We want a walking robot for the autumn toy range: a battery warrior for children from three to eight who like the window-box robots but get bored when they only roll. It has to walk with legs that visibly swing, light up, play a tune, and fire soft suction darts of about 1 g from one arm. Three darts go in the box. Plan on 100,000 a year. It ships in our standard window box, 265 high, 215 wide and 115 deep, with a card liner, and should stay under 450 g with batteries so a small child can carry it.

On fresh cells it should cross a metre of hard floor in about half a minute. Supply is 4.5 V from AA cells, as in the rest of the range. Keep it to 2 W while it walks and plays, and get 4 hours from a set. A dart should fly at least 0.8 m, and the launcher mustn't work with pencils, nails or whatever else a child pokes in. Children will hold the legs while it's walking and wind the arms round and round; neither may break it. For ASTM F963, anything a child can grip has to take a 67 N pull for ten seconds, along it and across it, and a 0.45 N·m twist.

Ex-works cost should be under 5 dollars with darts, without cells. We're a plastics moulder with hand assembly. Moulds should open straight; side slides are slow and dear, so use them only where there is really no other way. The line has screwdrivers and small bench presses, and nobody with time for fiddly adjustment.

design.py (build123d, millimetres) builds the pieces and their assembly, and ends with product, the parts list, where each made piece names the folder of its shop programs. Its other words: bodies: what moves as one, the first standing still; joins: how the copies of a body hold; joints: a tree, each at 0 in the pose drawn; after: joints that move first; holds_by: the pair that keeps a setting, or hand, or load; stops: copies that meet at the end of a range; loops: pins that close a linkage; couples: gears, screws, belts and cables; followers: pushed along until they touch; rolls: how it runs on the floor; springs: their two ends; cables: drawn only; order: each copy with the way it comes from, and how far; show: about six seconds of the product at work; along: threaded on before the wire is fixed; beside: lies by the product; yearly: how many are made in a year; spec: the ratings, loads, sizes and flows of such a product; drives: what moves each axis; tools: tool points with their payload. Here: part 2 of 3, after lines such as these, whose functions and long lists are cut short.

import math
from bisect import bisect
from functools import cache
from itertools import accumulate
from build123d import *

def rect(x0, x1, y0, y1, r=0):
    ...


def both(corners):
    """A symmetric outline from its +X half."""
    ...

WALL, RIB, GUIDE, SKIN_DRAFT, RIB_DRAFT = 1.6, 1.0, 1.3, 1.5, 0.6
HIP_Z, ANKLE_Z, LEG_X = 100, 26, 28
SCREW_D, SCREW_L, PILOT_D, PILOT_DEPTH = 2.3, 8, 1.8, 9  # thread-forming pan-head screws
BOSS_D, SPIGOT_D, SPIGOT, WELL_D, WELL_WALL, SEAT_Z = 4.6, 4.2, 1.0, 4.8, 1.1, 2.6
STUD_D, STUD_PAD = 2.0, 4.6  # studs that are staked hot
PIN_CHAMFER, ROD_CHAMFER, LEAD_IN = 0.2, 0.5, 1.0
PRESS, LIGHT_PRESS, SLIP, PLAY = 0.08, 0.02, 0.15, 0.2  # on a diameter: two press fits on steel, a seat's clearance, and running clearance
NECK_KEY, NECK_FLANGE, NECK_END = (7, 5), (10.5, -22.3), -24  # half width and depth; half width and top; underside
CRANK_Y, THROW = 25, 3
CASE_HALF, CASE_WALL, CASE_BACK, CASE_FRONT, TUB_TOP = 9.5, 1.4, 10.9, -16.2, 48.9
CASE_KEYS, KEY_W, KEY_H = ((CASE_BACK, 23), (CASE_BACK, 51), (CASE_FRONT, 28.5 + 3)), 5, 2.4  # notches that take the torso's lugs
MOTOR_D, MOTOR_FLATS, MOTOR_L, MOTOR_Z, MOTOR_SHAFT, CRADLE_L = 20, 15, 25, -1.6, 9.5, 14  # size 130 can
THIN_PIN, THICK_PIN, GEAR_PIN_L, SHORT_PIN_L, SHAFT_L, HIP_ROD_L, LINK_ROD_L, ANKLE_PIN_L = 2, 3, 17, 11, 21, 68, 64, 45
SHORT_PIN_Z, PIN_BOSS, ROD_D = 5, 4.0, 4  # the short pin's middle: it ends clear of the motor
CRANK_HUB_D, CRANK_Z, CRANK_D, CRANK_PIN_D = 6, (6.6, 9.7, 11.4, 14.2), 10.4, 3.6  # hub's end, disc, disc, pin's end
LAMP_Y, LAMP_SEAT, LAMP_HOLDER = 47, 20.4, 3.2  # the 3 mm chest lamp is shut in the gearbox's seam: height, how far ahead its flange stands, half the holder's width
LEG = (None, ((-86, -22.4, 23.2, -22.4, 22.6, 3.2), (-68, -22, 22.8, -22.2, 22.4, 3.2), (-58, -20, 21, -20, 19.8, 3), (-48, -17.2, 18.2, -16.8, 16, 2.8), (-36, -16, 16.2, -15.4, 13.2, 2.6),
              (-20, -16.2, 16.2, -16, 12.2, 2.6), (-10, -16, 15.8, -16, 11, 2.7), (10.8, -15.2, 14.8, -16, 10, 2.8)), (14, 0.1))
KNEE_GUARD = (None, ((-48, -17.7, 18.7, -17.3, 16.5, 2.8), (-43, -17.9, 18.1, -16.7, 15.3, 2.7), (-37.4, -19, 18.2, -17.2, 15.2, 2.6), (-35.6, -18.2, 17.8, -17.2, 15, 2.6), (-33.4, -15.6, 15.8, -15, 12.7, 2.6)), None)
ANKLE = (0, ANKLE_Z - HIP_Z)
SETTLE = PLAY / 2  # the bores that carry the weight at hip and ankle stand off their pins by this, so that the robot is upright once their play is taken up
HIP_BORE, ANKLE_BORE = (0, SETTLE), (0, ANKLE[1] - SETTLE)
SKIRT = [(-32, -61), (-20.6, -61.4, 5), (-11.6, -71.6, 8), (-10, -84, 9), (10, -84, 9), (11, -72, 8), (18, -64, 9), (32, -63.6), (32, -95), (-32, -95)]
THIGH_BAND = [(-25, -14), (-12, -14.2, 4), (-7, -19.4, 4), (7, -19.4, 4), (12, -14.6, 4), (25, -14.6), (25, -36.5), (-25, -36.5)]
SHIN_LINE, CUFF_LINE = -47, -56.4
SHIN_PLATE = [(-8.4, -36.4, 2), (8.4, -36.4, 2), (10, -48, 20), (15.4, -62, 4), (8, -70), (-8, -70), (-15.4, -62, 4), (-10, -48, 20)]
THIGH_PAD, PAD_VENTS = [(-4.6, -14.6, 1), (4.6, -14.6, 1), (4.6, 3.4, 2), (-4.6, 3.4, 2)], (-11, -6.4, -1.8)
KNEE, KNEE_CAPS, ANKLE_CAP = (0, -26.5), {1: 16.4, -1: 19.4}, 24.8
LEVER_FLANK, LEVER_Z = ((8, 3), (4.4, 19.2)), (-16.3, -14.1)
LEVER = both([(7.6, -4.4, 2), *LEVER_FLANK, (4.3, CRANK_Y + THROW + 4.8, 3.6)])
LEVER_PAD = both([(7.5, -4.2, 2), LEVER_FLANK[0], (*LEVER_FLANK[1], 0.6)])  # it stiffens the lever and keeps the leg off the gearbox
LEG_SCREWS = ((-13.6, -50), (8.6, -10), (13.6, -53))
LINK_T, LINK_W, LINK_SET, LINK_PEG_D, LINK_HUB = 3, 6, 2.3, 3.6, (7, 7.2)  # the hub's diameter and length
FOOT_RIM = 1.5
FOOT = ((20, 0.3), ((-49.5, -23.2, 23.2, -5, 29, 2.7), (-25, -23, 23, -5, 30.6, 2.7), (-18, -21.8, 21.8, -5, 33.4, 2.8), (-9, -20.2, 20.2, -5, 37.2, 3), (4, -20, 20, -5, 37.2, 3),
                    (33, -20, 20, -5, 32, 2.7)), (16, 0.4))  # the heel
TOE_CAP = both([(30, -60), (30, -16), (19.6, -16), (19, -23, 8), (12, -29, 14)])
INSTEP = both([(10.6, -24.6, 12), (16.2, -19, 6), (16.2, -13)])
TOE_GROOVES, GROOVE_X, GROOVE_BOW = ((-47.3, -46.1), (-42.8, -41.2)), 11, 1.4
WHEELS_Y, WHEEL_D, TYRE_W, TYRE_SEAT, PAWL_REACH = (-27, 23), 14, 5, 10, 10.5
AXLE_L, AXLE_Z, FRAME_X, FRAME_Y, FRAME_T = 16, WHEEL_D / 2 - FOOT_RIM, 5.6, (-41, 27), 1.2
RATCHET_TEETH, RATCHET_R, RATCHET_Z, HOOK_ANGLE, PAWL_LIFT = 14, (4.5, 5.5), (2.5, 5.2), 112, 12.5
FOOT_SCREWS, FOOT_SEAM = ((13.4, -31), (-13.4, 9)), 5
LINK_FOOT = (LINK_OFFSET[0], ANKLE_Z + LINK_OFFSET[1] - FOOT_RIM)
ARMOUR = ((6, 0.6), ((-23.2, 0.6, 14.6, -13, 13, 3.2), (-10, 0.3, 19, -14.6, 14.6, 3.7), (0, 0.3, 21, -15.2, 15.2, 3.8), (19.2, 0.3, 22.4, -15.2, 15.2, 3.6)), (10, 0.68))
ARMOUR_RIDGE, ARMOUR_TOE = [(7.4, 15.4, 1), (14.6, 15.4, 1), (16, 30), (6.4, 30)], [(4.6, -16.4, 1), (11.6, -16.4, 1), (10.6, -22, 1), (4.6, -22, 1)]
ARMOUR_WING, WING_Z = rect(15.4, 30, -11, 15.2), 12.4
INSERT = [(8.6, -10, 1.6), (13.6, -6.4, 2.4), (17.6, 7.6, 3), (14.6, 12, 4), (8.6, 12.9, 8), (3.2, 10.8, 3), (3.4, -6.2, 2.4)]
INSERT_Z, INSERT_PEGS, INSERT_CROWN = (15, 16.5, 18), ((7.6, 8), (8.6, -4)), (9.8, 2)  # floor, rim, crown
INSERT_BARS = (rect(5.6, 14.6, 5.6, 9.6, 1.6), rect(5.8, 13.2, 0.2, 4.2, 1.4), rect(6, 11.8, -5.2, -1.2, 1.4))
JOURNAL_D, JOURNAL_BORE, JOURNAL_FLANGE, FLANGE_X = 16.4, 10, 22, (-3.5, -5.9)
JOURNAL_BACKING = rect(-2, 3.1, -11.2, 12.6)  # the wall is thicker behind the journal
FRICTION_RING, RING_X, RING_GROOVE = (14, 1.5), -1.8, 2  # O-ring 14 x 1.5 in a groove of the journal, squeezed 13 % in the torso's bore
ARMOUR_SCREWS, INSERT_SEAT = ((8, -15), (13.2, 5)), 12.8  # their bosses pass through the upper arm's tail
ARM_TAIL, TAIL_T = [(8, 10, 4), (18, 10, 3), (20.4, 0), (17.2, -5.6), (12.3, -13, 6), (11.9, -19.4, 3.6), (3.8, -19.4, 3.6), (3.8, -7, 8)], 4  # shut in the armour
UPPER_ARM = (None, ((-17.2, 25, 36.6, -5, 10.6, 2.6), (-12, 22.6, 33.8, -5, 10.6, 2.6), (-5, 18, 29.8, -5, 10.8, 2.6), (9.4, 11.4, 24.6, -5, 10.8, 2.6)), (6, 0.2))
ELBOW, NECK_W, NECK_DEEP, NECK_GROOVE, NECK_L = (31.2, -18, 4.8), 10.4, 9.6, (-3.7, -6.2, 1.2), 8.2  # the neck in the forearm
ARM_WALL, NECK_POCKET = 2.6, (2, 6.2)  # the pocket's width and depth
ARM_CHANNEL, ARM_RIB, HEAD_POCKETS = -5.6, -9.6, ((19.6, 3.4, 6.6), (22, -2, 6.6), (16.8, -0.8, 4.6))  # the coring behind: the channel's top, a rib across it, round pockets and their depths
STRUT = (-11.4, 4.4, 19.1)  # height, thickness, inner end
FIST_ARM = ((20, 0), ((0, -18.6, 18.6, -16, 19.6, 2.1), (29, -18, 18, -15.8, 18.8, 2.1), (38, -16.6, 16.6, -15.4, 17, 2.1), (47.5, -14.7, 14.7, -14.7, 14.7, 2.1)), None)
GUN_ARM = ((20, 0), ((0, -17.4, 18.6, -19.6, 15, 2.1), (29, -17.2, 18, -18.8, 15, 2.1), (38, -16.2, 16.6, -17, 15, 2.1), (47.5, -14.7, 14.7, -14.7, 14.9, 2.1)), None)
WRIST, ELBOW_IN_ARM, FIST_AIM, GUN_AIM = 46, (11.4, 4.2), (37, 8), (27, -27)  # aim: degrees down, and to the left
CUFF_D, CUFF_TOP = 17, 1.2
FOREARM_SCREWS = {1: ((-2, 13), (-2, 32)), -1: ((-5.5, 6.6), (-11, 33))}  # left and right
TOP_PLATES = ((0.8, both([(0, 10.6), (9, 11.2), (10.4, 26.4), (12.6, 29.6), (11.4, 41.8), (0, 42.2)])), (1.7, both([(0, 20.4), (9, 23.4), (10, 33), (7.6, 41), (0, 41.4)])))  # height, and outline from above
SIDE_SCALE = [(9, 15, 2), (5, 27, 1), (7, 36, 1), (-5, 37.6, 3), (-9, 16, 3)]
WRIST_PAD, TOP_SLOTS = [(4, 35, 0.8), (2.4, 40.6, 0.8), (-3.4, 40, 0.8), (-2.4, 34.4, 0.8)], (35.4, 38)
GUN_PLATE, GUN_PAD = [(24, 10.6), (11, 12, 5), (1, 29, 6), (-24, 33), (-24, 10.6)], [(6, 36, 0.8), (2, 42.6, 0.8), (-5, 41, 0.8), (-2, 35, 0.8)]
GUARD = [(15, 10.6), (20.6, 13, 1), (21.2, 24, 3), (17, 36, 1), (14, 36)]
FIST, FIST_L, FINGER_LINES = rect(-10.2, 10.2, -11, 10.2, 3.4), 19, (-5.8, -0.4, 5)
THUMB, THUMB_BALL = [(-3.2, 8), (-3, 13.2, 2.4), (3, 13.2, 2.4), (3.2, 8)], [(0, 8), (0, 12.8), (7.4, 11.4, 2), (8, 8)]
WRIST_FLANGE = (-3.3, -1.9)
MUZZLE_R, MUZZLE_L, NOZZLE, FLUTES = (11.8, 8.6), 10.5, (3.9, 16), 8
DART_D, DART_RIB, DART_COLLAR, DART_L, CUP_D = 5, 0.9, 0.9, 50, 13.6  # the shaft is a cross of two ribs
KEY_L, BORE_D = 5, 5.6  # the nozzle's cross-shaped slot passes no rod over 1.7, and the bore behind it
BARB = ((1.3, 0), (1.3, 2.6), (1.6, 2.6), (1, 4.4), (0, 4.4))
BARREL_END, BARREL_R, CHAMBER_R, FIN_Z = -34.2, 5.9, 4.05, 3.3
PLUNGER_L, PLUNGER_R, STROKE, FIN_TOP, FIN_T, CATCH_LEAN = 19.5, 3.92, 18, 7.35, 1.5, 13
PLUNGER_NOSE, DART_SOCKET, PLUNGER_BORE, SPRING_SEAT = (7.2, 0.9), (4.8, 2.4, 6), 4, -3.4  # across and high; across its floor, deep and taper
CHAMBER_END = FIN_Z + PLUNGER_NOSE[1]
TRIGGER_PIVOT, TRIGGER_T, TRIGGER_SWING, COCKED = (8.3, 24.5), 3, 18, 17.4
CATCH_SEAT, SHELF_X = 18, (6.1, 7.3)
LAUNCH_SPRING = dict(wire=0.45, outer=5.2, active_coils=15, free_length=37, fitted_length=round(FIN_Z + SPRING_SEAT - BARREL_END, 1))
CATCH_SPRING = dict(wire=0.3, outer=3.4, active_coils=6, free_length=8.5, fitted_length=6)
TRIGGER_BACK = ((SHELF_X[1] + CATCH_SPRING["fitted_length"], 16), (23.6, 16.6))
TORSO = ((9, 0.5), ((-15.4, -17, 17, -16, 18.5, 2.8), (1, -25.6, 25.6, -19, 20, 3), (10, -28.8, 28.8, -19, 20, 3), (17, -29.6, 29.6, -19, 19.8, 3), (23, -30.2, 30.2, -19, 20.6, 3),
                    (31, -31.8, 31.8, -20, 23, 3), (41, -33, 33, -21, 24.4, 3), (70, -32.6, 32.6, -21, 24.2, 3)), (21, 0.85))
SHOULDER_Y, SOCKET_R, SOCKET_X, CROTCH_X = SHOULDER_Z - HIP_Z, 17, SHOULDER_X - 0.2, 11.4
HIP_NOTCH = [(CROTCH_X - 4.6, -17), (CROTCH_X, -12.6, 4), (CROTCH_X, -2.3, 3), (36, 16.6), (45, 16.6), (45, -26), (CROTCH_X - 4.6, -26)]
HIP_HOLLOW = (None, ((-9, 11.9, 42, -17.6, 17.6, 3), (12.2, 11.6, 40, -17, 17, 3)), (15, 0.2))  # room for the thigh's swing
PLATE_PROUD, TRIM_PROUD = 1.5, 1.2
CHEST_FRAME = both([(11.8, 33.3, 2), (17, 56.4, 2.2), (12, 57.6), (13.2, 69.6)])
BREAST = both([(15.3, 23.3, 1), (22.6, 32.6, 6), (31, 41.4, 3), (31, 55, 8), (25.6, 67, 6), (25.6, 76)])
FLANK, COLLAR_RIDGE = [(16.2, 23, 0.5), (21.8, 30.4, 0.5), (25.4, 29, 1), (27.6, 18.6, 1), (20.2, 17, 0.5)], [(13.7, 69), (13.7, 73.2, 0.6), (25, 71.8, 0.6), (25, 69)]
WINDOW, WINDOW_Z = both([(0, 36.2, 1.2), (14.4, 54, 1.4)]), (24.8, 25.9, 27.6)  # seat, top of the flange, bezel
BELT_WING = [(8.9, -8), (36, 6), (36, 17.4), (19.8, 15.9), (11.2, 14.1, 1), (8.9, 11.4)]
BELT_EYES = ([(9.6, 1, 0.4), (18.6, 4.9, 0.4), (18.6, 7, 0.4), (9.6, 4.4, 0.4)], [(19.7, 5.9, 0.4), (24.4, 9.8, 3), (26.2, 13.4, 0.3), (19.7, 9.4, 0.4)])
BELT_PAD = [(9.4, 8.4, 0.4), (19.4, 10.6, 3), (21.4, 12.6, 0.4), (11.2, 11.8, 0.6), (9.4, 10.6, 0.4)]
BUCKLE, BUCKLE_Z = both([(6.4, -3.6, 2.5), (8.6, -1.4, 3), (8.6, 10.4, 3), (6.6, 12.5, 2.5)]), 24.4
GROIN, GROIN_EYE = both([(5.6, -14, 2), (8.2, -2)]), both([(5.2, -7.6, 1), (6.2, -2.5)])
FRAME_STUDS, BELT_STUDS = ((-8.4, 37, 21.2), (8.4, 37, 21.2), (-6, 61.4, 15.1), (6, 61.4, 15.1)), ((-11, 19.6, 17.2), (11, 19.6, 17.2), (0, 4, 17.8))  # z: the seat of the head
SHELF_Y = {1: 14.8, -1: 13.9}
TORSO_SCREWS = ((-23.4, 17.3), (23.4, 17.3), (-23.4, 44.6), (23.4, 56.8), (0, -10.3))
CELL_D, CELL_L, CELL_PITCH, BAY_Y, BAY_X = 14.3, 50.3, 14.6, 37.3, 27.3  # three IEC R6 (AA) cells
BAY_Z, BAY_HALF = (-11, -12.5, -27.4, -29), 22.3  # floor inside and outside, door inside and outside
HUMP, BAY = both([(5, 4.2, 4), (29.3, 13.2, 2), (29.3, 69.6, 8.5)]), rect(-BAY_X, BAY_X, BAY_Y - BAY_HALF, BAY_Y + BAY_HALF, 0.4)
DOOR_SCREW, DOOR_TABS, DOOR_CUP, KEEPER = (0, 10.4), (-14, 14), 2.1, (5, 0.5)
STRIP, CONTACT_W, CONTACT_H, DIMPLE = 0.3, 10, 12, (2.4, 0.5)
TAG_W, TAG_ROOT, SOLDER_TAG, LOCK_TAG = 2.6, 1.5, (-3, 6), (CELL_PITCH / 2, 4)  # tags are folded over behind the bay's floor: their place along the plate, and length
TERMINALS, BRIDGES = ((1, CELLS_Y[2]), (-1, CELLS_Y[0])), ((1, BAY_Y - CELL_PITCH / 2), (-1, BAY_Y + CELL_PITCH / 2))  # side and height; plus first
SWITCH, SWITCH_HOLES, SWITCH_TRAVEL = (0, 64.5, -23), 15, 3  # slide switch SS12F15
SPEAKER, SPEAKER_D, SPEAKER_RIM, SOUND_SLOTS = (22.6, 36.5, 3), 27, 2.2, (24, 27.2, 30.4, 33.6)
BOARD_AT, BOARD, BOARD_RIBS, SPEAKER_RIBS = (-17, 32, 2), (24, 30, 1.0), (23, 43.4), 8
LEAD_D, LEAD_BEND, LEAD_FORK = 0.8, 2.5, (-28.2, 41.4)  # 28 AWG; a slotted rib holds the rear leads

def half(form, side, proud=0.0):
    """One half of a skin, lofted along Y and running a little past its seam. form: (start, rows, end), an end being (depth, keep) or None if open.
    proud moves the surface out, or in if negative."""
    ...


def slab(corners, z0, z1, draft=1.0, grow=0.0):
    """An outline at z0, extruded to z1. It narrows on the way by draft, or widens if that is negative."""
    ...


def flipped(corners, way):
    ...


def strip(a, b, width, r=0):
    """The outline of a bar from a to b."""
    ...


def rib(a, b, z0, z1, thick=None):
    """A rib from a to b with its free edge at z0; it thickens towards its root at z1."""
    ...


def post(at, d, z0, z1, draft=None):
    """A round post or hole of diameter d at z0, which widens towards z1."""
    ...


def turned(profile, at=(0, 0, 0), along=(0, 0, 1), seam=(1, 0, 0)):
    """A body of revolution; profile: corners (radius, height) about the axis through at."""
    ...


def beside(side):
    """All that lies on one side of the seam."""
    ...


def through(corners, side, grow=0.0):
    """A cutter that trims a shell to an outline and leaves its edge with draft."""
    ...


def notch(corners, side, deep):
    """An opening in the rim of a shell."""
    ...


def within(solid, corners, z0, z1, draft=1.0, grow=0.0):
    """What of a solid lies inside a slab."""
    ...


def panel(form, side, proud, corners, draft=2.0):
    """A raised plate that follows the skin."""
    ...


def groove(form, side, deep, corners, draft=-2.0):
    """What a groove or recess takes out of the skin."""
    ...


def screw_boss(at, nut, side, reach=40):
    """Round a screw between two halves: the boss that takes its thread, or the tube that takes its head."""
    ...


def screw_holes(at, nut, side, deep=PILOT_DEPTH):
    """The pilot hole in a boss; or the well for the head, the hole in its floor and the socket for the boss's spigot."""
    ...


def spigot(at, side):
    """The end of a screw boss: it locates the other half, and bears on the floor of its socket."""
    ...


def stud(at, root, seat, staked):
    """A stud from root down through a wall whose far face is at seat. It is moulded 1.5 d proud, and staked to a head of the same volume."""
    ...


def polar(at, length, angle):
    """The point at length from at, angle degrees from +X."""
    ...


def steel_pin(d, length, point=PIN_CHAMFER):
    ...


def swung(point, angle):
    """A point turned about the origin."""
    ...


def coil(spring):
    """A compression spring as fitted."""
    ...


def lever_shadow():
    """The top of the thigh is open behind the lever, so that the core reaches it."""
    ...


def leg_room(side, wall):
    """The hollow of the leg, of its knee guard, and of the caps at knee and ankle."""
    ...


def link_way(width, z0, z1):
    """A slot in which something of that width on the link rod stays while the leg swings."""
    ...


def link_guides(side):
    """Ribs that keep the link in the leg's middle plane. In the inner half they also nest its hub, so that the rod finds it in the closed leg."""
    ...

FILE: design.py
def leg_half(side):
    """Side 1 is the outer half of the left leg, side -1 the inner one with the crank lever."""
    cap = lambda at, r, top: turned([(0, top - 6), (r + 0.3, top - 6), (r, top - 1.6, 1.5), (r - 2.4, top, 1.5), (r * 0.4, top), (r * 0.35, top - 0.5), (0, top - 0.5)], (*at, 0), (0, 0, side))
    pad_face = CASE_HALF + 0.4 - LEG_X
    with BuildPart() as room:
        add(leg_room(side, WALL))
        add([*link_guides(side), post(ANKLE, 6, side * 19.1, side * 30), *(screw_boss(at, side > 0, side) for at in LEG_SCREWS)], mode=Mode.SUBTRACT)
    with BuildPart() as part:
        add(half(LEG, side))
        add(panel(LEG, side, 1.0, THIGH_BAND, 1))
        add(half(KNEE_GUARD, side, 0.05) - through(rect(-30, 30, -60, SHIN_LINE), side))
        add(panel(LEG, side, 0.8, rect(-32, 32, -85.4, CUFF_LINE), 1))
        add(within(half(LEG, side, 1.7), SHIN_PLATE, side * 8, side * 30, 2))
        add([cap(KNEE, 6.4, KNEE_CAPS[side]), cap(ANKLE, 9.2, ANKLE_CAP)])
        if side > 0:
            add(within(half(LEG, side, 2.0), THIGH_PAD, 4, 30, 3) - [groove(LEG, side, -1.1, strip((-2.6, y - 0.7), (2.6, y + 0.7), 1.8)) for y in PAD_VENTS])
        else:
            add([slab(LEVER, LEVER_Z[0], -11.5, -RIB_DRAFT), slab(LEVER_PAD, LEVER_Z[0], pad_face, grow=-0.03), link_way(ROD_D + 3, LEVER_Z[0] + 0.1, -8)])
        add(room.part, mode=Mode.SUBTRACT)
        add(through(SKIRT, side), mode=Mode.SUBTRACT)
        if side < 0:
            add(lever_shadow(), mode=Mode.SUBTRACT)
        add(post((0, 0), ROD_D + 2.8, side * 0.1, 9 if side > 0 else LEVER_Z[1] - 1))
        add([beside(-side), *(hole for at in LEG_SCREWS for hole in screw_holes(at, side > 0, side))], mode=Mode.SUBTRACT)
        add(post(ANKLE_BORE, THICK_PIN + PLAY, side * (ANKLE_PIN_L / 2 + 0.1), side * 15), mode=Mode.SUBTRACT)
        if side > 0:
            add(post(HIP_BORE, ROD_D + PLAY, HIP_ROD_L / 2 - LEG_X + 0.4, -1), mode=Mode.SUBTRACT)
            add([spigot(at, side) for at in LEG_SCREWS])
        else:
            wide, long = (CRANK_PIN_D + PLAY) / 2, THROW + 0.4 + CRANK_PIN_D / 2
            slot = rect(-wide, wide, CRANK_Y - long, CRANK_Y + long, 1.7)
            add([post(HIP_BORE, ROD_D + PLAY, pad_face - 0.4, 1, 0.5), link_way(ROD_D + 0.5, pad_face - 0.4, -5), slab(slot, *LEVER_Z, 0)], mode=Mode.SUBTRACT)
            add([post(HIP_BORE, ROD_D, pad_face + 0.7, pad_face - 0.1, 45), slab(slot, LEVER_Z[0] + 0.5, LEVER_Z[0], -45, -0.1)], mode=Mode.SUBTRACT)  # lead-ins
    return part.part


@cache
def make_left_leg_outer():
    return leg_half(1)


@cache
def make_left_leg_inner():
    return leg_half(-1)


def make_right_leg_outer():
    return mirror(make_left_leg_outer(), Plane.XY)


def make_right_leg_inner():
    return mirror(make_left_leg_inner(), Plane.XY)


def make_link():
    """Parallel to the leg, from its hub on the link rod to its pegs in the foot. The hub's funnel catches the rod 1.5 off centre."""
    foot, (across_hub, hub_l), bore = (0, ANKLE[1]), LINK_HUB, (ROD_D + SLIP) / 2
    shoulder, end = FRAME_X - 0.2, FRAME_X + FRAME_T + 0.4
    with BuildPart() as part:
        with BuildSketch():
            with Locations((0, 0), foot):
                Circle(across_hub / 2 + 0.2)
            with Locations((LINK_SET, ANKLE[1] / 2)):
                SlotCenterToCenter(-ANKLE[1] - 4, LINK_W, rotation=90)
        extrude(amount=LINK_T / 2, both=True)
        Cylinder(across_hub / 2, hub_l)
        add([turned([(0, 0), (2.6, 0), (2.5, shoulder), (LINK_PEG_D / 2, shoulder), (LINK_PEG_D / 2, end), (0, end)], (*foot, 0), (0, 0, way)) for way in (1, -1)])
        Hole(bore)
        add([post((0, 0), 2 * bore, way * (hub_l / 2 - 1.3), way * hub_l / 2, 36) for way in (1, -1)], mode=Mode.SUBTRACT)
        add([post(foot, 1.4, 0, way * end) for way in (1, -1)], mode=Mode.SUBTRACT)
    return part.part


def across(corners, x0, x1):
    """An outline in (y, z), extruded across the foot."""
    return slab(corners, x0, x1, 0).moved(Plane.YZ.location)


def link_post(grow):
    y, top = LINK_FOOT[0], LINK_FOOT[1] + LINK_PEG_D / 2 + 0.05
    return [(y - 4.8 - grow, 0.5), (y + 4.8 + grow, 0.5), (y + 4 + grow, top + grow / 3), (y - 4 - grow, top + grow / 3)]


def ankle_bore(way):
    return turned([(0, FRAME_X - 1), ((THICK_PIN + PLAY) / 2, FRAME_X - 1), ((THICK_PIN + PLAY) / 2, FRAME_X + 3), (THICK_PIN / 2 + 0.5, 48), (0, 48)], (0, 0, ANKLE_Z - FOOT_RIM + SETTLE), (way, 0, 0), (0, 1, 0))


def make_foot_cover():
    x, slot = FRAME_X + FRAME_T / 2, LINK_HUB[1] / 2 + PLAY
    bowed = lambda y0, y1: both([(5, y0, 20), (GROOVE_X, y0 + GROOVE_BOW, 0.4), (GROOVE_X, y1 + GROOVE_BOW, 0.4), (5, y1, 20)])
    with BuildPart() as room:
        add(half(FOOT, 1, -WALL))
        frames = [rib(*((way * x, y) for y in FRAME_Y), AXLE_Z + THIN_PIN / 2 + 0.1, 40) - across(link_post(0.15), -10, 10) for way in (1, -1)]
        add([*frames, *(post(at, BOSS_D, FOOT_SEAM, 40) for at in FOOT_SCREWS)], mode=Mode.SUBTRACT)
    with BuildPart() as part:
        add(half(FOOT, 1))
        add(panel(FOOT, 1, 0.9, TOE_CAP, 1) - [groove(FOOT, 1, -0.15, bowed(*ys), -0.6) & slab(rect(-20, 20, -60, 0), 8, 30, 0) for ys in TOE_GROOVES])
        add(within(half(FOOT, 1, 0.5), INSTEP, 12, 45))
        add(room.part, mode=Mode.SUBTRACT)
        add([beside(-1), ankle_bore(1), ankle_bore(-1), slab(rect(-slot, slot, LINK_FOOT[0] - 4.1, LINK_FOOT[0] + 7.6, 0.5), 26, 42, 0)], mode=Mode.SUBTRACT)
        add([hole.moved(Pos(0, 0, FOOT_SEAM)) for at in FOOT_SCREWS for hole in screw_holes(at, True, 1, 14)], mode=Mode.SUBTRACT)
        add([spigot(at, 1).moved(Pos(0, 0, FOOT_SEAM)) for at in FOOT_SCREWS])
    return part.part


def make_sole():
    x, top = FRAME_X + FRAME_T / 2, AXLE_Z + THIN_PIN / 2
    fork = lambda y, z, d: across([(y - d / 2, z - d / 2, d * 0.45), (y + d / 2, z - d / 2, d * 0.45), (y + d / 2 + 0.05, z + d), (y - d / 2 - 0.05, z + d)], -9, 9)
    with BuildPart() as part:
        add(within(half(FOOT, 1, -WALL - 0.15), rect(-40, 40, -60, 40), 0, WALL, 0))
        add([rib(*((way * x, y) for y in FRAME_Y), top, 1, FRAME_T) for way in (1, -1)])
        add([within(across(link_post(0), -10, 10), strip((way * x, -20), (way * x, 0), GUIDE), 25, 1, -RIB_DRAFT) for way in (1, -1)])
        add([rib((way * x, LINK_FOOT[0]), (way * (x + 4), LINK_FOOT[0]), LINK_FOOT[1] - 3.5, 1) for way in (1, -1)])
        add([post(at, WELL_D + 2 * WELL_WALL, FOOT_SEAM, 1) for at in FOOT_SCREWS])
        add([slab(rect(0.1 - FRAME_X, FRAME_X - 0.1, y - 6.4, y + 6.4, 0.5), -1, WALL, 0) for y in WHEELS_Y], mode=Mode.SUBTRACT)
        add([fork(y - back, AXLE_Z, THIN_PIN + PLAY) for y in WHEELS_Y for back in (0, PAWL_REACH)] + [fork(*LINK_FOOT, LINK_PEG_D + SLIP)], mode=Mode.SUBTRACT)
        add([hole.moved(Pos(0, 0, FOOT_SEAM)) for at in FOOT_SCREWS for hole in screw_holes(at, False, -1)], mode=Mode.SUBTRACT)
    return part.part


def make_wheel():
    """X rearward, Y up. The ratchet's steep flanks meet the pawl when the wheel rolls backward."""
    pitch, hub = 360 / RATCHET_TEETH, FRAME_X - 0.25
    saw = [polar((0, 0), r, HOOK_ANGLE + 2 + pitch * k + lag) for k in range(RATCHET_TEETH) for r, lag in ((RATCHET_R[0], 0), (RATCHET_R[1], 0), (RATCHET_R[1], 3))]
    with BuildPart() as part:
        add(slab(saw, *RATCHET_Z, 0))
        add(turned([(3.7, RATCHET_Z[0]), (TYRE_SEAT / 2, RATCHET_Z[0]), (TYRE_SEAT / 2 - 0.06, -TYRE_W / 2), (3.8, -TYRE_W / 2)]))
        add(post((0, 0), 4.2, -hub, hub))
        Hole((THIN_PIN - LIGHT_PRESS) / 2)
    return part.part


def make_tyre():
    """Stretched 6 % onto its wheel."""
    bore = TYRE_SEAT / 2 - 0.3
    with BuildPart() as part:
        add(turned([(bore, -TYRE_W / 2), (WHEEL_D / 2, -TYRE_W / 2, 0.6), (WHEEL_D / 2, TYRE_W / 2, 0.6), (bore, TYRE_W / 2)]))
    return part.part


def make_pawl():
    """About its pivot, ahead of the wheel; its weight keeps the hook on the ratchet, and its tail meets the sole before it can fall over."""
    on = lambda r, angle: polar((PAWL_REACH, 0), r, angle)
    tail = polar((0, 0), 5, 180 + math.degrees(math.asin((AXLE_Z - WALL) / 5)) - PAWL_LIFT)
    arm = [(-4.6, -1.8), tail, (0.6, -1.2), on(6, 142), on(5.85, HOOK_ANGLE + 0.5), on(4.72, HOOK_ANGLE + 0.5), on(4.85, HOOK_ANGLE - 3), on(6.2, HOOK_ANGLE - 22), (*on(8, HOOK_ANGLE - 16), 0.8), (*on(8.4, 128), 3), (-1.2, 0.9)]
    shoulder, end, inner = FRAME_X - 0.25, FRAME_X + FRAME_T + 0.4, RATCHET_Z[0] + 0.8
    with BuildPart() as part:
        add(slab(arm, inner, RATCHET_Z[1], 0))
        add(turned([(0, -end), (THIN_PIN / 2, -end), (THIN_PIN / 2, -shoulder), (1.6, -shoulder), (1.8, inner), (1.8, shoulder), (THIN_PIN / 2, shoulder), (THIN_PIN / 2, end), (0, end)]))
    return part.part


def make_axle():
    """Knurled in the wheel."""
    return steel_pin(THIN_PIN, AXLE_L)


def make_ankle_pin():
    return steel_pin(THICK_PIN, ANKLE_PIN_L)


# ---------------------------------------------------------------- arms
def armour_room(side, wall):
    room = half(ARMOUR, side, -wall)
    return room - slab(INSERT, INSERT_Z[0] - wall, 20, -10, wall) if side > 0 else room


def journal_bore(side):
    return turned([(0, FLANGE_X[1] - 1), (JOURNAL_BORE / 2, FLANGE_X[1] - 1), (JOURNAL_BORE / 2, 4), (0, 4)], along=(1, 0, 0), seam=(0, 0, -side))


def arm_opening():
    return half(UPPER_ARM, 1, 0.15) - [slab(rect(0, 50, -40, -14), -3, 20, 0), screw_boss(ARMOUR_SCREWS[1], True, 1)]


def armour_half(side):
    r, flange, root, (back, front) = JOURNAL_D / 2, JOURNAL_FLANGE / 2, FRICTION_RING[0] / 2, (RING_X + way * RING_GROOVE / 2 for way in (-1, 1))
    journal = [(0, FLANGE_X[1] - 0.14), (flange, FLANGE_X[1]), (flange, FLANGE_X[0] - 0.6), (flange - 0.6, FLANGE_X[0] - 0.05), (r, FLANGE_X[0]), (r, back - 0.03), (root, back), (root, front),
               (r, front + 0.03), (r, -0.14), (flange - 0.4, -0.08), (flange, 0.3), (flange, 2.2), (0, 2.2)]
    with BuildPart() as room:
        add(armour_room(side, WALL))
        low, high = ARMOUR_SCREWS
        spans = [((-2, low[1]), (20, low[1])), ((low[0], -25), low), (high, (high[0], 22))]
        if side > 0:  # the ribs' edges hold the tail down
            stands = [*(rib(*span, TAIL_T + 0.1, 20) for span in spans), *(post(at, STUD_PAD, INSERT_SEAT, 20) for at in INSERT_PEGS)]
        else:
            stands = [rib(*span, 2, -20) for span in (*spans, (low, high), ((-2, high[1] + 1), (26, high[1] + 1)))]
        backing = slab(JOURNAL_BACKING, -side * 2, side * 20, -RIB_DRAFT)
        add([*(screw_boss(at, side > 0, side) for at in ARMOUR_SCREWS), backing, *stands], mode=Mode.SUBTRACT)
    with BuildPart() as part:
        add(half(ARMOUR, side))
        add([panel(ARMOUR, side, 2.0, ARMOUR_RIDGE), within(half(ARMOUR, side, 0.8), ARMOUR_TOE, side * 3, side * 20, 2)])
        add(within(half(ARMOUR, side, 1.2), ARMOUR_WING, -side * 2, side * WING_Z))
        add(turned(journal, along=(1, 0, 0), seam=(0, 0, -side)))
        add(slab(INSERT, side * INSERT_Z[1], side * 9, -4, 1.4 if side > 0 else 0))
        add([room.part, journal_bore(side)], mode=Mode.SUBTRACT)
        add([beside(-side), *(hole for at in ARMOUR_SCREWS for hole in screw_holes(at, side > 0, side))], mode=Mode.SUBTRACT)
        if side > 0:
            add([arm_opening(), slab(INSERT, INSERT_Z[0], 20, -1, 0.08), *(post(at, STUD_D + SLIP, 12, 16, 0) for at in INSERT_PEGS)], mode=Mode.SUBTRACT)
            add([spigot(at, side) for at in ARMOUR_SCREWS])
    return part.part


@cache
def make_left_armour_front():
    return armour_half(1)


@cache
def make_left_armour_back():
    return armour_half(-1)


def make_right_armour_front():
    return mirror(make_left_armour_front(), Plane.YZ)


def make_right_armour_back():
    return mirror(make_left_armour_back(), Plane.YZ)


def left_insert(staked):
    crown, top = 50, INSERT_Z[2]
    with BuildPart() as part:
        add(slab(INSERT, INSERT_Z[0], top + 1, 3))
        with Locations((*INSERT_CROWN, top - crown)):
            Sphere(crown, rotation=(90, 0, 0), mode=Mode.INTERSECT)
        floor = Solid.make_sphere(crown - 0.3, Plane((*INSERT_CROWN, top - crown), x_dir=(0, 0, -1), z_dir=(0, 1, 0)))
        add([slab(bar, INSERT_Z[0] + 1, top + 1, -8) - floor for bar in INSERT_BARS], mode=Mode.SUBTRACT)
        add([stud(at, INSERT_Z[0], INSERT_SEAT, staked) for at in INSERT_PEGS])
    return part.part


def make_left_insert():
    return left_insert(True)


def make_right_insert():
    return mirror(make_left_insert(), Plane.YZ)


def upper_arm_room(wall):
    """The channel at the back of the upper arm, and the pockets in its head and neck."""
    (x, y, _), (wide, deep), grow = ELBOW, NECK_POCKET, ARM_WALL - wall
    channel = half(UPPER_ARM, 1, -wall) - [through(rect(0, 50, -40, y + CUFF_TOP + 0.2 + wall), 1), through(rect(0, 50, ARM_CHANNEL + grow / 2, 20), 1)]
    return [channel, *(post(at, 2.8 + grow, depth + grow / 2, -1) for *at, depth in HEAD_POCKETS), slab(rect(x - wide / 2, x + wide / 2, y - NECK_L + 2, y + CUFF_TOP, 0.5), -0.5, deep + grow, 1, grow / 2)]


@cache
def make_left_upper_arm():
    x, y, _ = ELBOW
    top, bottom, deep = NECK_GROOVE
    neck = both([(NECK_W / 2, -NECK_L), (NECK_W / 2, bottom), (NECK_W / 2 - deep, bottom), (NECK_W / 2 - deep, top), (NECK_W / 2, top), (NECK_W / 2, CUFF_TOP + 0.5)])
    (high, thick, end), (low, _) = STRUT, ARMOUR_SCREWS
    with BuildPart() as room:
        add(upper_arm_room(ARM_WALL))
        add(rib((10, ARM_RIB), (40, ARM_RIB), -2, 12, WALL), mode=Mode.SUBTRACT)
    with BuildPart() as part:
        add(half(UPPER_ARM, 1) - through(rect(0, 50, -40, y + CUFF_TOP + 0.2), 1))
        add(slab([(x + u, y + v) for u, v in neck], -0.5, NECK_DEEP, RIB_DRAFT))
        add(turned([(0, end + 1.1), (thick / 2, end + 1.2, 0.5), (thick / 2, 25), (0, 25)], (0, high, 1.4), (1, 0, 0), (0, 0, -1)) + slab(rect(end + 1.2, 25, high - thick / 2 - 0.06, high + thick / 2 + 0.06), -0.5, 1.4, 3))
        add([slab(ARM_TAIL, -0.4, TAIL_T), rib((low[0] + 1, low[1] + 4), (17, 0), 2 * TAIL_T, 1, 2)])
        add([room.part, beside(-1)], mode=Mode.SUBTRACT)
        add([post(at, BOSS_D + 0.1, -1, 12) for at in ARMOUR_SCREWS], mode=Mode.SUBTRACT)
    return part.part


def make_right_upper_arm():
    return mirror(make_left_upper_arm(), Plane.YZ)


AT_WRIST = Plane((0, WRIST, 0), x_dir=(0, 0, 1), z_dir=(0, 1, 0)).location


def elbow_socket(aim):
    """In the forearm: X rearward, Y plumb up."""
    return Pos(*ELBOW_IN_ARM) * Rot(0, 0, -90 - aim[0])


def neck_hole(aim, wide, y0, y1):
    """The upper arm's neck stands askew to the forearm's seam; its hole is widest at the seam."""
    corners = [tuple(Vector(u * (NECK_DEEP / 2 + 0.1), v * wide / 2).rotate(Axis.Z, aim[1]))[:2] for u in (1, -1) for v in (1, -1)]
    reach = max(corners)[0] + 0.15
    corners = sorted([*corners, (reach, 0), (-reach, 0)], key=lambda c: math.atan2(c[1], c[0]))
    return slab(corners, -y1, -y0, 0).moved(elbow_socket(aim) * Plane.XZ.location)


def elbow_hole(aim):
    """For the neck, its groove and its head."""
    top, bottom, deep = NECK_GROOVE
    return [neck_hole(aim, NECK_W + 0.2, top - 0.05, 5), neck_hole(aim, NECK_W - 2 * deep + 0.2, bottom + 0.05, top - 0.05), neck_hole(aim, NECK_W + 0.4, -NECK_L - 0.3, bottom + 0.05)]


def forearm_room(side, gun, wall):
    return half(GUN_ARM if gun else FIST_ARM, side, -wall) - through(rect(-30, 30, WRIST - wall, 60), side)


def wrist_opening(gun):
    if gun:
        return post((0, 0), 2 * MUZZLE_R[0] + 0.2, -2.4, 3, 0).moved(AT_WRIST)
    return (slab(FIST, -2.4, 3, 0, 0.12) + slab(both([(7.6, 8), (7.6, 11.5), (3.1, 13.3)]), -2.4, 3, 0)).moved(AT_WRIST)


def forearm_half(side, gun):
    """gun: the right forearm, which holds the launcher; else the left, which holds the fist. The screws go in from the outer side."""
    form, aim, spots = (GUN_ARM, GUN_AIM, FOREARM_SCREWS[-1]) if gun else (FIST_ARM, FIST_AIM, FOREARM_SCREWS[1])
    nut = (side > 0) == gun
    top, bottom, _ = NECK_GROOVE
    with BuildPart() as room:
        add(forearm_room(side, gun, WALL))
        tongue = rib((-CUFF_D / 2, (top + bottom) / 2), (CUFF_D / 2 + 2, (top + bottom) / 2), -side * 2, side * 20, top - bottom - 0.36).moved(elbow_socket(aim))
        webs = [rib((x, CUFF_TOP + 2), (x, bottom + 0.5), -side * 2, side * 20, WALL).moved(elbow_socket(aim)) for x in (1 - CUFF_D / 2, 0, CUFF_D / 2 - 1)]  # they tie the tongue to the cuff
        add([tongue, *webs, *(screw_boss(at, nut, side) for at in spots)], mode=Mode.SUBTRACT)
        if gun:
            seat = WRIST + BARREL_END - 0.7
            cradle = rib((-9.5, seat + 3.4), (SHELF_X[1], seat + 3.4), -side * 2, side * 20) - [post((0, 0), 2 * BARREL_R - 0.4, BARREL_END - 1, -20, 0).moved(AT_WRIST), slab(rect(-7.4, 0, 0, 30), -0.75, 0.75, 0)]
            shelf = rib((sum(SHELF_X) / 2, seat + 3.4), (sum(SHELF_X) / 2, CATCH_SEAT), -side * 2, side * 20, SHELF_X[1] - SHELF_X[0] - 0.04)
            add([rib((-7, seat), (5.6, seat), -side * 2, side * 20, 1.2), cradle, shelf, post(TRIGGER_PIVOT, 4.4, side * (TRIGGER_T / 2 + 0.2), side * 20)], mode=Mode.SUBTRACT)
            pocket = turned(rect(0, CATCH_SPRING["outer"] / 2 + 0.15, SHELF_X[1], 12), (0, CATCH_SEAT, 0), (1, 0, 0), (0, 0, -side))
            block = slab(rect(SHELF_X[0] + 0.15, SHELF_X[1] + 1.2, CATCH_SEAT - 3, CATCH_SEAT + 3), -side * 2, side * 20, -RIB_DRAFT)
            add([block - pocket, rib(spots[0], (spots[0][0], seat), -side * 2, side * 20, 3.4)], mode=Mode.SUBTRACT)
        else:
            add(rib((-5, WRIST + WRIST_FLANGE[0] - 0.65), (5, WRIST + WRIST_FLANGE[0] - 0.65), side * 8, side * 20), mode=Mode.SUBTRACT)
            add([rib(*spots, -side * 2, side * 20), rib(spots[0], polar(ELBOW_IN_ARM, -bottom - 0.5, 180 - aim[0]), -side * 2, side * 20, GUIDE)], mode=Mode.SUBTRACT)
    with BuildPart() as part:
        add(half(form, side))
        if gun:
            add(panel(form, side, 0.7, GUN_PLATE, 1))
            add([within(half(form, side, 1.2), GUN_PAD, side * 5, side * 25, 3), slab(GUARD, -side * 0.5, side * 4.4, 6)])
        else:
            for proud, corners in TOP_PLATES:
                add(half(form, side, proud) & slab(corners, 9.6, 21, 16).moved(Rot(0, 90, 0)))
            add([groove(form, side, -1.1, rect(8, 25, y - 0.5, y + 0.5), -1) for y in TOP_SLOTS], mode=Mode.SUBTRACT)
            add(within(half(form, side, 1.0), SIDE_SCALE, side * 5, side * 25, 3))
            add(within(half(form, side, 1.7), WRIST_PAD, side * 5, side * 25, 3))
            add(turned([(0, WRIST - 3.6), (15.9, WRIST - 3.8, 0.6), (15.7, WRIST + 0.6), (0, WRIST + 0.6)], along=(0, 1, 0), seam=(0, 0, -side)))
        add(turned([(0, -6), (CUFF_D / 2, -6), (CUFF_D / 2, CUFF_TOP - 0.25, 0.8), (0, CUFF_TOP)], along=(0, 1, 0), seam=(0, 0, -side)).moved(elbow_socket(aim)))
        add(through(rect(-30, 30, WRIST, 60), side), mode=Mode.SUBTRACT)
        add(room.part, mode=Mode.SUBTRACT)
        add([*elbow_hole(aim), wrist_opening(gun)], mode=Mode.SUBTRACT)
        add([beside(-side), *(hole for at in spots for hole in screw_holes(at, nut, side, 7.5))], mode=Mode.SUBTRACT)
        if gun:
            add([trigger_slot(side), post(TRIGGER_PIVOT, 2.4, side * 11, 0)], mode=Mode.SUBTRACT)
        if nut:
            add([spigot(at, side) for at in spots])
    return part.part


def trigger_slot(side):
    """Its rear edge is the trigger's stop."""
    pivot = Vector(*TRIGGER_PIVOT)
    low, high = (pivot + (Vector(*corner) - pivot).rotate(Axis.Z, -TRIGGER_SWING) for corner in TRIGGER_BACK)
    edge = [tuple(low + (high - low) * k + Vector(0, -0.08))[:2] for k in (0.25, 1.55)]
    return notch([*edge, (26, 23), (13, 23)], side, TRIGGER_T / 2 + 0.25)


def make_fist_arm_outer():
    return forearm_half(1, False)


def make_fist_arm_inner():
    return forearm_half(-1, False)


def make_launcher_arm_outer():
    return forearm_half(-1, True)


def make_launcher_arm_inner():
    return forearm_half(1, True)


def fist_block(wall):
    """The hand without its thumb; the knuckles and the bent fingers bevel its front."""
    plan = [(-14, -8), (14, -8), (14, FIST_L - 6), (7.4, FIST_L, 1.5), (-5.4, FIST_L, 1.5), (-14, FIST_L - 9.4)]
    return slab(FIST, WRIST_FLANGE[0] - bool(wall), FIST_L + 1, RIB_DRAFT, -wall) & slab(plan, -15, 15, 0, -wall).moved(Plane.XZ.location)


def make_fist():
    back, front = WRIST_FLANGE
    tip = lambda z, y: slab([(z - 2.4, 20), (z, y), (z, 0), (30, 0), (30, 20)], -12, 12, 0).moved(Plane((0, 0, 0), x_dir=(0, 0, 1), z_dir=(-1, 0, 0)).location)
    with BuildPart() as part:
        add(fist_block(0))
        add([slab(THUMB, back, 14, RIB_DRAFT) - tip(14.4, 10), slab(THUMB_BALL, back, 8, RIB_DRAFT) - tip(7.6, 10), slab(rect(-11.8, 11.8, -4.5, 4.5, 0.6), back, front, 0)])
        add([slab(rect(-12, 8.6, y - 0.35, y + 0.35), 7, FIST_L + 1, -1.5) - fist_block(0.5) for y in FINGER_LINES], mode=Mode.SUBTRACT)
        add(fist_block(1.8), mode=Mode.SUBTRACT)
    return part.part

def muzzle_room(wall):
    return turned([(0, WRIST_FLANGE[0] - 1), (MUZZLE_R[0] - wall, WRIST_FLANGE[0] - 1), (MUZZLE_R[0] - wall - 0.1, 1), (MUZZLE_R[1] + 0.6 - wall, MUZZLE_L - 1.4 - wall), (0, MUZZLE_L - 1.4 - wall)])


def barrel_slot():
    return slab(rect(-FIN_T / 2 - 0.15, FIN_T / 2 + 0.15, 2, FIN_TOP + 0.3), FIN_Z + 1.2, BARREL_END - 1, -RIB_DRAFT)


def cross(across, rib_t):
    """The section of a dart's shaft, or of the slot that takes it."""
    a, b = across / 2, rib_t / 2
    return [swung(corner, 90 * k) for k in range(4) for corner in ((a, -b), (a, b), (b, b))]


def nozzle_key(grow=0.0):
    return slab(cross(DART_D + 0.3, DART_RIB + 0.3), NOZZLE[1] - KEY_L, NOZZLE[1] + 1, -RIB_DRAFT, grow)


def make_muzzle():
    (root, front), (back, flange) = MUZZLE_R, WRIST_FLANGE
    taper = math.tan(math.radians(RIB_DRAFT))
    with BuildPart() as part:
        add(turned([(0, back), (root + 1.3, back), (root + 1.3, flange), (root, flange), (root - 0.06, 1.6), (front, MUZZLE_L - 1, 2), (NOZZLE[0] + 1.4, MUZZLE_L + 1.4), (NOZZLE[0] + 0.2, MUZZLE_L + 1.8),
                    (NOZZLE[0], NOZZLE[1], 0.8), (0, NOZZLE[1])]))
        add([turned([(0, 2), (1.9, 2), (1.6, MUZZLE_L + 1, 1.2), (0, MUZZLE_L + 1)], (*polar((0, 0), front - 0.9, 360 * (k + 0.5) / FLUTES), 0)) for k in range(FLUTES)])
        add(muzzle_room(1.5), mode=Mode.SUBTRACT)
        add(post((0, 0), 2 * (BARREL_R + BARREL_END * taper), BARREL_END, MUZZLE_L - 2))
        add(slab(rect(-0.6, 0.6, -7, -5), BARREL_END, MUZZLE_L - 2.2, -RIB_DRAFT))  # keel: it keeps the slot on top
        add([post((0, 0), 2 * CHAMBER_R, CHAMBER_END, BARREL_END - 1), post((0, 0), BORE_D, NOZZLE[1] - KEY_L, CHAMBER_END), barrel_slot()], mode=Mode.SUBTRACT)
        add([nozzle_key(), post((0, 0), 1, NOZZLE[1] - 0.8, NOZZLE[1], 70)], mode=Mode.SUBTRACT)
    return part.part


def dart_socket(grow):
    across_floor, deep, taper = DART_SOCKET
    floor, r, bore = PLUNGER_NOSE[1] - deep, across_floor / 2 + grow, PLUNGER_BORE / 2 + grow
    return turned([(0, SPRING_SEAT), (bore, SPRING_SEAT), (bore, floor - 0.7), (r, floor), (r + (2 - floor) * math.tan(math.radians(taper)), 2), (0, 2)])


def make_plunger():
    """The root of its fin is at z = 0. The dart's tail wedges in the taper of its nose, and flies on when the nose strikes the chamber's end.
    The nose has no floor: a pin or wire that gets through the nozzle passes into the spring, and neither cocks the plunger nor is struck (EN 71-1, ASTM F963)."""
    lean = math.tan(math.radians(CATCH_LEAN)) * (FIN_TOP - PLUNGER_R)
    fin = [(3, 0), (PLUNGER_R, 0), (FIN_TOP - 0.05, lean), (FIN_TOP, 0), (FIN_TOP - 0.03, -0.6), (3, -6.4)]
    with BuildPart() as part:
        add(post((0, 0), 2 * PLUNGER_R, 0, -PLUNGER_L, -RIB_DRAFT))
        add([across(fin, -FIN_T / 2, FIN_T / 2), post((0, 0), PLUNGER_NOSE[0], PLUNGER_NOSE[1], 0, 3)])
        add([dart_socket(0), post((0, 0), LAUNCH_SPRING["outer"] + SLIP, SPRING_SEAT, -PLUNGER_L - 1, 0.5)], mode=Mode.SUBTRACT)
    return part.part


def make_trigger():
    """About its pivot, in the forearm's axes: the button behind, the hook ahead, resting on the barrel."""
    px, py = TRIGGER_PIVOT
    face = lambda x: (x, WRIST + FIN_Z - COCKED + (x - PLUNGER_R) * math.tan(math.radians(CATCH_LEAN)))
    seat = SHELF_X[1] + CATCH_SPRING["fitted_length"]
    lever = [(7.7, py), face(7.7), face(5.72), (5.72, 33.2), (9.4, 37, 0.6), (10.6, 36, 1), (11, py + 2, 3), (16, 22.4, 2), (22.4, 22, 1.4), (*TRIGGER_BACK[1], 1.4), TRIGGER_BACK[0], (seat, 20.6), (9, 22.6)]
    with BuildPart() as part:
        add(slab([(c[0] - px, c[1] - py, *c[2:]) for c in lever], -TRIGGER_T / 2, TRIGGER_T / 2, 0))
        Cylinder(2.1, TRIGGER_T)
        Cylinder(1.2, TRIGGER_T + 4.6)
        with Locations((seat - px - 0.6, CATCH_SEAT - py)):
            Box(1.4, 1.6, 1.6)
    return part.part


def make_dart_shaft():
    """Along X, from its tail: two crossed ribs, a collar, and the barb under the cup."""
    r, collar = DART_D / 2, DART_L - DART_COLLAR
    with BuildPart() as part:
        add(turned([(0, 0), (r - 0.4, 0.05), (r, 0.7), (r, collar), (0, collar)], along=(1, 0, 0), seam=(0, 0.6, 0.8)))
        add(across(cross(DART_D + 1, DART_RIB), -1, DART_L), mode=Mode.INTERSECT)
        add(turned([(0, collar), (r + 0.1, collar), (r + 0.1, DART_L), *((b, DART_L + h) for b, h in BARB)], along=(1, 0, 0), seam=(0, 1, 0)))
    return part.part


def make_dart_cup():
    """Moulded over the shaft's barb."""
    with BuildPart() as part:
        add(turned([(2.4, 0), (2.8, 5.6, 2), (CUP_D / 2, 8), (CUP_D / 2, 8.8), (2.5, 7.3, 5), (0, 7), *BARB[::-1]]))
    return part.part


def make_launch_spring():
    return coil(LAUNCH_SPRING)


def make_catch_spring():
    return coil(CATCH_SPRING)


# ---------------------------------------------------------------- torso
def socket_barrel(side, wall):
    """The round shoulders, from socket to socket. The sockets' walls, which carry the arms, are twice as thick."""
    profile = [(0, -40), (SOCKET_R - wall + 0.5, -40), (SOCKET_R - wall - 2.6, -18), (SOCKET_R - wall - 2.6, 18), (SOCKET_R - wall + 0.5, 40), (0, 40)]
    return within(turned(profile, (0, SHOULDER_Y, 0), (1, 0, 0), (0, 0, -side)), rect(2 * wall - SOCKET_X, SOCKET_X - 2 * wall, 0, 90), -side * 0.3, side * 30, RIB_DRAFT)


def hump_room(wall):
    return slab(HUMP, 0.4, BAY_Z[3] + wall, RIB_DRAFT, -wall)


def bay(grow):
    """The battery bay, the cup under the door's screw, and the door's rebate."""
    return [slab(BAY, BAY_Z[1] + grow * 0.94, -40, -RIB_DRAFT, grow), post(DOOR_SCREW, WELL_D + 2 * WELL_WALL + 0.2 + 2 * grow, BAY_Z[2] + DOOR_CUP + KEEPER[1] + grow, -40),
            slab(door_outline(), BAY_Z[2] + grow * 0.8, -31, -1, 0.1 + grow * 0.8)]


def torso_room(side, wall):
    room = half(TORSO, side, -wall) + [socket_barrel(side, wall), *([hump_room(wall)] if side < 0 else [])]
    room -= [through(flipped(HIP_NOTCH, way), side, wall) for way in (1, -1)]
    return room - bay(wall) if side < 0 else room


def torso_openings(side):
    """In the rim: for the neck, the shoulders, the thighs, the levers and rods, and the speaker."""
    hollow = half(HIP_HOLLOW, side)
    neck = notch(rect(-NECK_KEY[0] - 0.15, NECK_KEY[0] + 0.15, 66, 76), side, NECK_KEY[1] + 0.1)
    r = JOURNAL_D / 2 + 0.1
    flare = [(SHOULDER_Y + way * y, side * z) for way, y, z in ((1, r + 0.7, -1), (1, r - 0.8, 3.5), (-1, r - 0.8, 3.5), (-1, r + 0.7, -1))]  # it leads the O-ring in, and keeps it out of the seam
    journals = [turned([(0, 31), (r, 31), (r, 37), (0, 37)], (0, SHOULDER_Y, 0), (way, 0, 0), (0, 0, -side)) + across(flare, *sorted((way * 31, way * 37))) for way in (1, -1)]
    levers = [notch(flipped(rect(8.6, 16.2, -5.4, 5), way), side, 13.8 if side > 0 else 9.4) for way in (1, -1)]
    sound = [notch(rect(26.6, 36, y - 0.75, y + 0.75), side, 6) for y in SOUND_SLOTS if side < 0]
    return [neck, *journals, *sound, hollow + levers[0], hollow.mirror(Plane.YZ) + levers[1]]


def fork_rib(x0, x1, y, top, floor, root, reach=LEAD_IN + 1):
    """A thin rib across the edge of something that lies between x0 and x1; the mouth of its slot is a V."""
    down = math.copysign(1, root - top)
    slot = rect(x0, x1, y - 5, y + 5)
    return rib((x0 - reach, y), (x1 + LEAD_IN + 1, y), top, root) - [slab(slot, floor, top - down, -RIB_DRAFT), slab(slot, top + down * 1.4 * LEAD_IN, top, -37)]


def board_seats(side, root):
    """In the back shell, a deep channel for each end of the board; in the chest, two forks."""
    (x, y, z), (wide, long, thick) = BOARD_AT, BOARD
    x0, x1, edge = x - thick - 0.1, x + 0.1, z + side * (wide / 2 + PLAY)
    if side > 0:
        return [fork_rib(x0, x1, level, edge - 2.6, edge, root, reach) for level, reach in zip(BOARD_RIBS, (2, 3.6))]
    slot = rect(x0, x1, y - long / 2 - PLAY, y + long / 2 + PLAY)
    ends = ((SHELF_Y[side], y - long / 2 + 1.2), (y + long / 2 - 1.2, y + long / 2 + 1.4))
    return [slab(rect(x0 - 3.2, x1 + 1.2, *span), -0.4, root, -RIB_DRAFT) - [slab(slot, edge, 0, -RIB_DRAFT), slab(slot, -1.2, 0, -30)] for span in ends]


def torso_seats(side):
    """Ribs and posts in either half that hold speaker, board, levers and gearbox."""
    (sx, sy, sz), far = SPEAKER, side * 26 if side > 0 else BAY_Z[0] - 0.5
    rim = sz + side * math.sqrt((SPEAKER_D / 2 + SLIP) ** 2 - (SPEAKER_RIBS - RIB / 2) ** 2)
    speaker = [fork_rib(sx - SPEAKER_RIM - 0.3, sx + 0.1, sy + way * SPEAKER_RIBS, rim - 3.6 if side > 0 else -0.4, rim, far) for way in (1, -1)]
    edge_x = LEG_X + LEVER_Z[1] + 0.3  # the edges of these shelves keep the legs on their rod
    guides = [rib((way * edge_x, SHELF_Y[side]), (way * 32, SHELF_Y[side]), -side * 0.5, side * 30, GUIDE) for way in (1, -1)]
    keys = [slab(rect(0 if y > TUB_TOP else -KEY_W / 2, KEY_W / 2, y - KEY_H / 2, y + KEY_H / 2), -x - side * 1.2, far, -RIB_DRAFT) for x, y in CASE_KEYS if x * side < 0]
    return [*speaker, *board_seats(side, far), *guides, *keys, *(screw_boss(at, side > 0, side) for at in TORSO_SCREWS)]


def torso_skin(side):
    with BuildPart() as part:
        add([half(TORSO, side), socket_barrel(side, 0)])
        add([panel(TORSO, side, PLATE_PROUD, flipped(BELT_WING, way), 1) for way in (1, -1)])
        add(panel(TORSO, side, PLATE_PROUD, BREAST, 1) - through(CHEST_FRAME[:4] + [(13.4, 80), (-13.4, 80)] + CHEST_FRAME[-4:], side, 0.02))
        add([slab(flipped(COLLAR_RIDGE, way), -side * 0.5, side * 6, 2) for way in (1, -1)])
        if side < 0:
            add(slab(HUMP, 0.4, BAY_Z[3], RIB_DRAFT))
        else:
            add(within(half(TORSO, side, 1.1), GROIN, 3, 30) - [groove(TORSO, side, -0.3, GROIN_EYE), through(BUCKLE, side, 0.1)])
            add([within(half(TORSO, side, proud), flipped(plate, way), 3, 30) for way in (1, -1) for plate, proud in ((FLANK, 0.8), (BELT_PAD, 2.3))])
            add(slab(WINDOW, WINDOW_Z[0], 21, -1, 0.9))
            add([groove(TORSO, side, -0.4, flipped(eye, way), -1) for eye in BELT_EYES for way in (1, -1)], mode=Mode.SUBTRACT)
        add([through(flipped(HIP_NOTCH, way), side) for way in (1, -1)], mode=Mode.SUBTRACT)
    return part.part


def make_torso_front():
    with BuildPart() as room:
        add(torso_room(1, WALL))
        add(torso_seats(1), mode=Mode.SUBTRACT)
        add([post((x, y), STUD_PAD, z, 26) for x, y, z in (*FRAME_STUDS, *BELT_STUDS)], mode=Mode.SUBTRACT)
        add(slab(rect(-5, 5, CASE_KEYS[2][1] - 0.8, CASE_KEYS[2][1] + 0.8), 0.05 - CASE_FRONT, 26, -RIB_DRAFT), mode=Mode.SUBTRACT)
    with BuildPart() as part:
        add(torso_skin(1))
        add(room.part, mode=Mode.SUBTRACT)
        add(torso_openings(1), mode=Mode.SUBTRACT)
        add([beside(-1), *(hole for at in TORSO_SCREWS for hole in screw_holes(at, True, 1, 11))], mode=Mode.SUBTRACT)
        add([post((0, LAMP_Y), 5, 21, 26, 0), *(post((x, y), STUD_D + SLIP, z - 1, 26, 0) for x, y, z in (*FRAME_STUDS, *BELT_STUDS))], mode=Mode.SUBTRACT)
        add([spigot(at, 1) for at in TORSO_SCREWS])
    return part.part


def door_outline():
    x, low, high = BAY_X + 0.05, BAY_Y - BAY_HALF - 0.9, BAY_Y + BAY_HALF + 0.05
    return both([(4.2, DOOR_SCREW[1] - 4.2, 3.6), (4.8, low, 1), (x, low, 0.5), (x, high, 0.5)])


def tab_slots():
    """The door's tabs pass under the skin, through slots in the bay's top wall."""
    top = BAY_Y + BAY_HALF
    return [slab(rect(x - 2.7, x + 2.7, top - 0.2, top + 2.4), BAY_Z[2], BAY_Z[0] + 1, -RIB_DRAFT) for x in DOOR_TABS]


def contact_rails():
    """Slotted rails on the bay's end walls, into which the contacts slide."""
    plates = [(way, y, CONTACT_W) for way, y in TERMINALS] + [(way, y, CONTACT_W + CELL_PITCH) for way, y in BRIDGES]
    rails = []
    for way in (1, -1):
        edges = [BAY_Y - BAY_HALF - 1.2, *sorted(y + k * (wide / 2 - 0.8) for at, y, wide in plates if at == way for k in (-1, 1)), BAY_Y + BAY_HALF + 1.2]
        slots = [slab(flipped(rect(BAY_X - STRIP - 0.1, BAY_X + 0.02, y - wide / 2 - 0.05, y + wide / 2 + 0.05), way), BAY_Z[1], -30, -RIB_DRAFT) for at, y, wide in plates if at == way]
        rails += [slab(flipped(rect(BAY_X - 1.5, BAY_X + 0.8, *span), way), BAY_Z[1] + 0.2, BAY_Z[2], RIB_DRAFT) - slots for span in zip(edges[::2], edges[1::2])]
    return rails


def make_torso_back():
    (wx, wy, wz), (fx, fy), motor_end = SWITCH, LEAD_FORK, MOTOR_Z - MOTOR_L - 0.8
    switch_screws = [(wx + way * SWITCH_HOLES / 2, wy) for way in (1, -1)]
    with BuildPart() as room:
        add(torso_room(-1, WALL - 0.06))
        add(torso_seats(-1), mode=Mode.SUBTRACT)
        add([post(DOOR_SCREW, BOSS_D, -17.4, -26), *(post(at, 4, wz, -30) for at in switch_screws), rib((motor_end, 53.6), (motor_end, 59.6), -5, -12, 1.2)], mode=Mode.SUBTRACT)
        add(rib((-33, fy), (fx + 3.4, fy), -5, -16) - slab(rect(fx - 0.5, fx + 0.5, fy - 2, fy + 2), BAY_Z[0] + 0.2, 0, -RIB_DRAFT), mode=Mode.SUBTRACT)
    with BuildPart() as part:
        add(torso_skin(-1))
        add([room.part, *bay(0)], mode=Mode.SUBTRACT)
        add([*contact_rails(), *(rib((-16, y), (16, y), BAY_Z[1] - 2.4, BAY_Z[1] + 0.2, GUIDE) for y in (BAY_Y - CELL_PITCH / 2, BAY_Y + CELL_PITCH / 2))])
        add(torso_openings(-1), mode=Mode.SUBTRACT)
        add([beside(1), *tab_slots(), *(hole for at in TORSO_SCREWS for hole in screw_holes(at, False, -1))], mode=Mode.SUBTRACT)
        levels = [(way, y + way * tag[0]) for plates, tag in ((TERMINALS, SOLDER_TAG), (BRIDGES, LOCK_TAG)) for way, y in plates]
        tags = [slab(flipped(rect(BAY_X - 1, BAY_X + 0.02, y - TAG_W / 2 - 0.15, y + TAG_W / 2 + 0.15), way), BAY_Z[1] - 0.01, BAY_Z[0] + 0.5, 0) for way, y in levels]
        knob = slab(rect(wx - 2 - SWITCH_TRAVEL / 2, wx + 2 + SWITCH_TRAVEL / 2, wy - 1.9, wy + 1.9, 0.4), -27, -30, 0)
        add([*tags, knob, post(DOOR_SCREW, PILOT_D - 0.1, -18.3, -26), *(post(at, 1.5, wz - 5, wz + 1) for at in switch_screws)], mode=Mode.SUBTRACT)
    return part.part


def make_battery_door():
    inner, outer, top = *BAY_Z[2:], BAY_Y + BAY_HALF
    with BuildPart() as part:
        add(slab(door_outline(), inner, outer, grow=-SLIP))
        add([slab(rect(x - 2.5, x + 2.5, top - 2.4, top + 1.6, 0.4), inner + 1.3, inner, 0) for x in DOOR_TABS])
        add([rib((x, BAY_Y - 20), (x, BAY_Y + 18), inner + 0.2, inner, 1.2) for x in (-18, 18)])
        add(post(DOOR_SCREW, WELL_D + 2 * WELL_WALL - 0.1, inner + DOOR_CUP, inner))
        add([post(DOOR_SCREW, WELL_D, outer + DOOR_CUP, -30), post(DOOR_SCREW, SCREW_D + 0.1, -20, -30, 0)], mode=Mode.SUBTRACT)
    return part.part


def trim_studs(spots, staked):
    """Studs behind a trim plate, through the torso's wall."""
    return [stud((x, y), z + 7, z, staked) & half(TORSO, 1, 0.6) for x, y, z in spots]


def chest_frame(staked):
    _, flange, top = WINDOW_Z
    with BuildPart() as part:
        add(within(half(TORSO, 1, TRIM_PROUD), CHEST_FRAME, 10, 30, 1, -0.05))
        add(slab(WINDOW, top, 22, -6, 1.9))
        add([half(TORSO, 1, 0.04), slab(WINDOW, flange, 15, -1, 1.05), slab(WINDOW, 15, 30, 0, 0.08)], mode=Mode.SUBTRACT)
        add(trim_studs(FRAME_STUDS, staked))
    return part.part
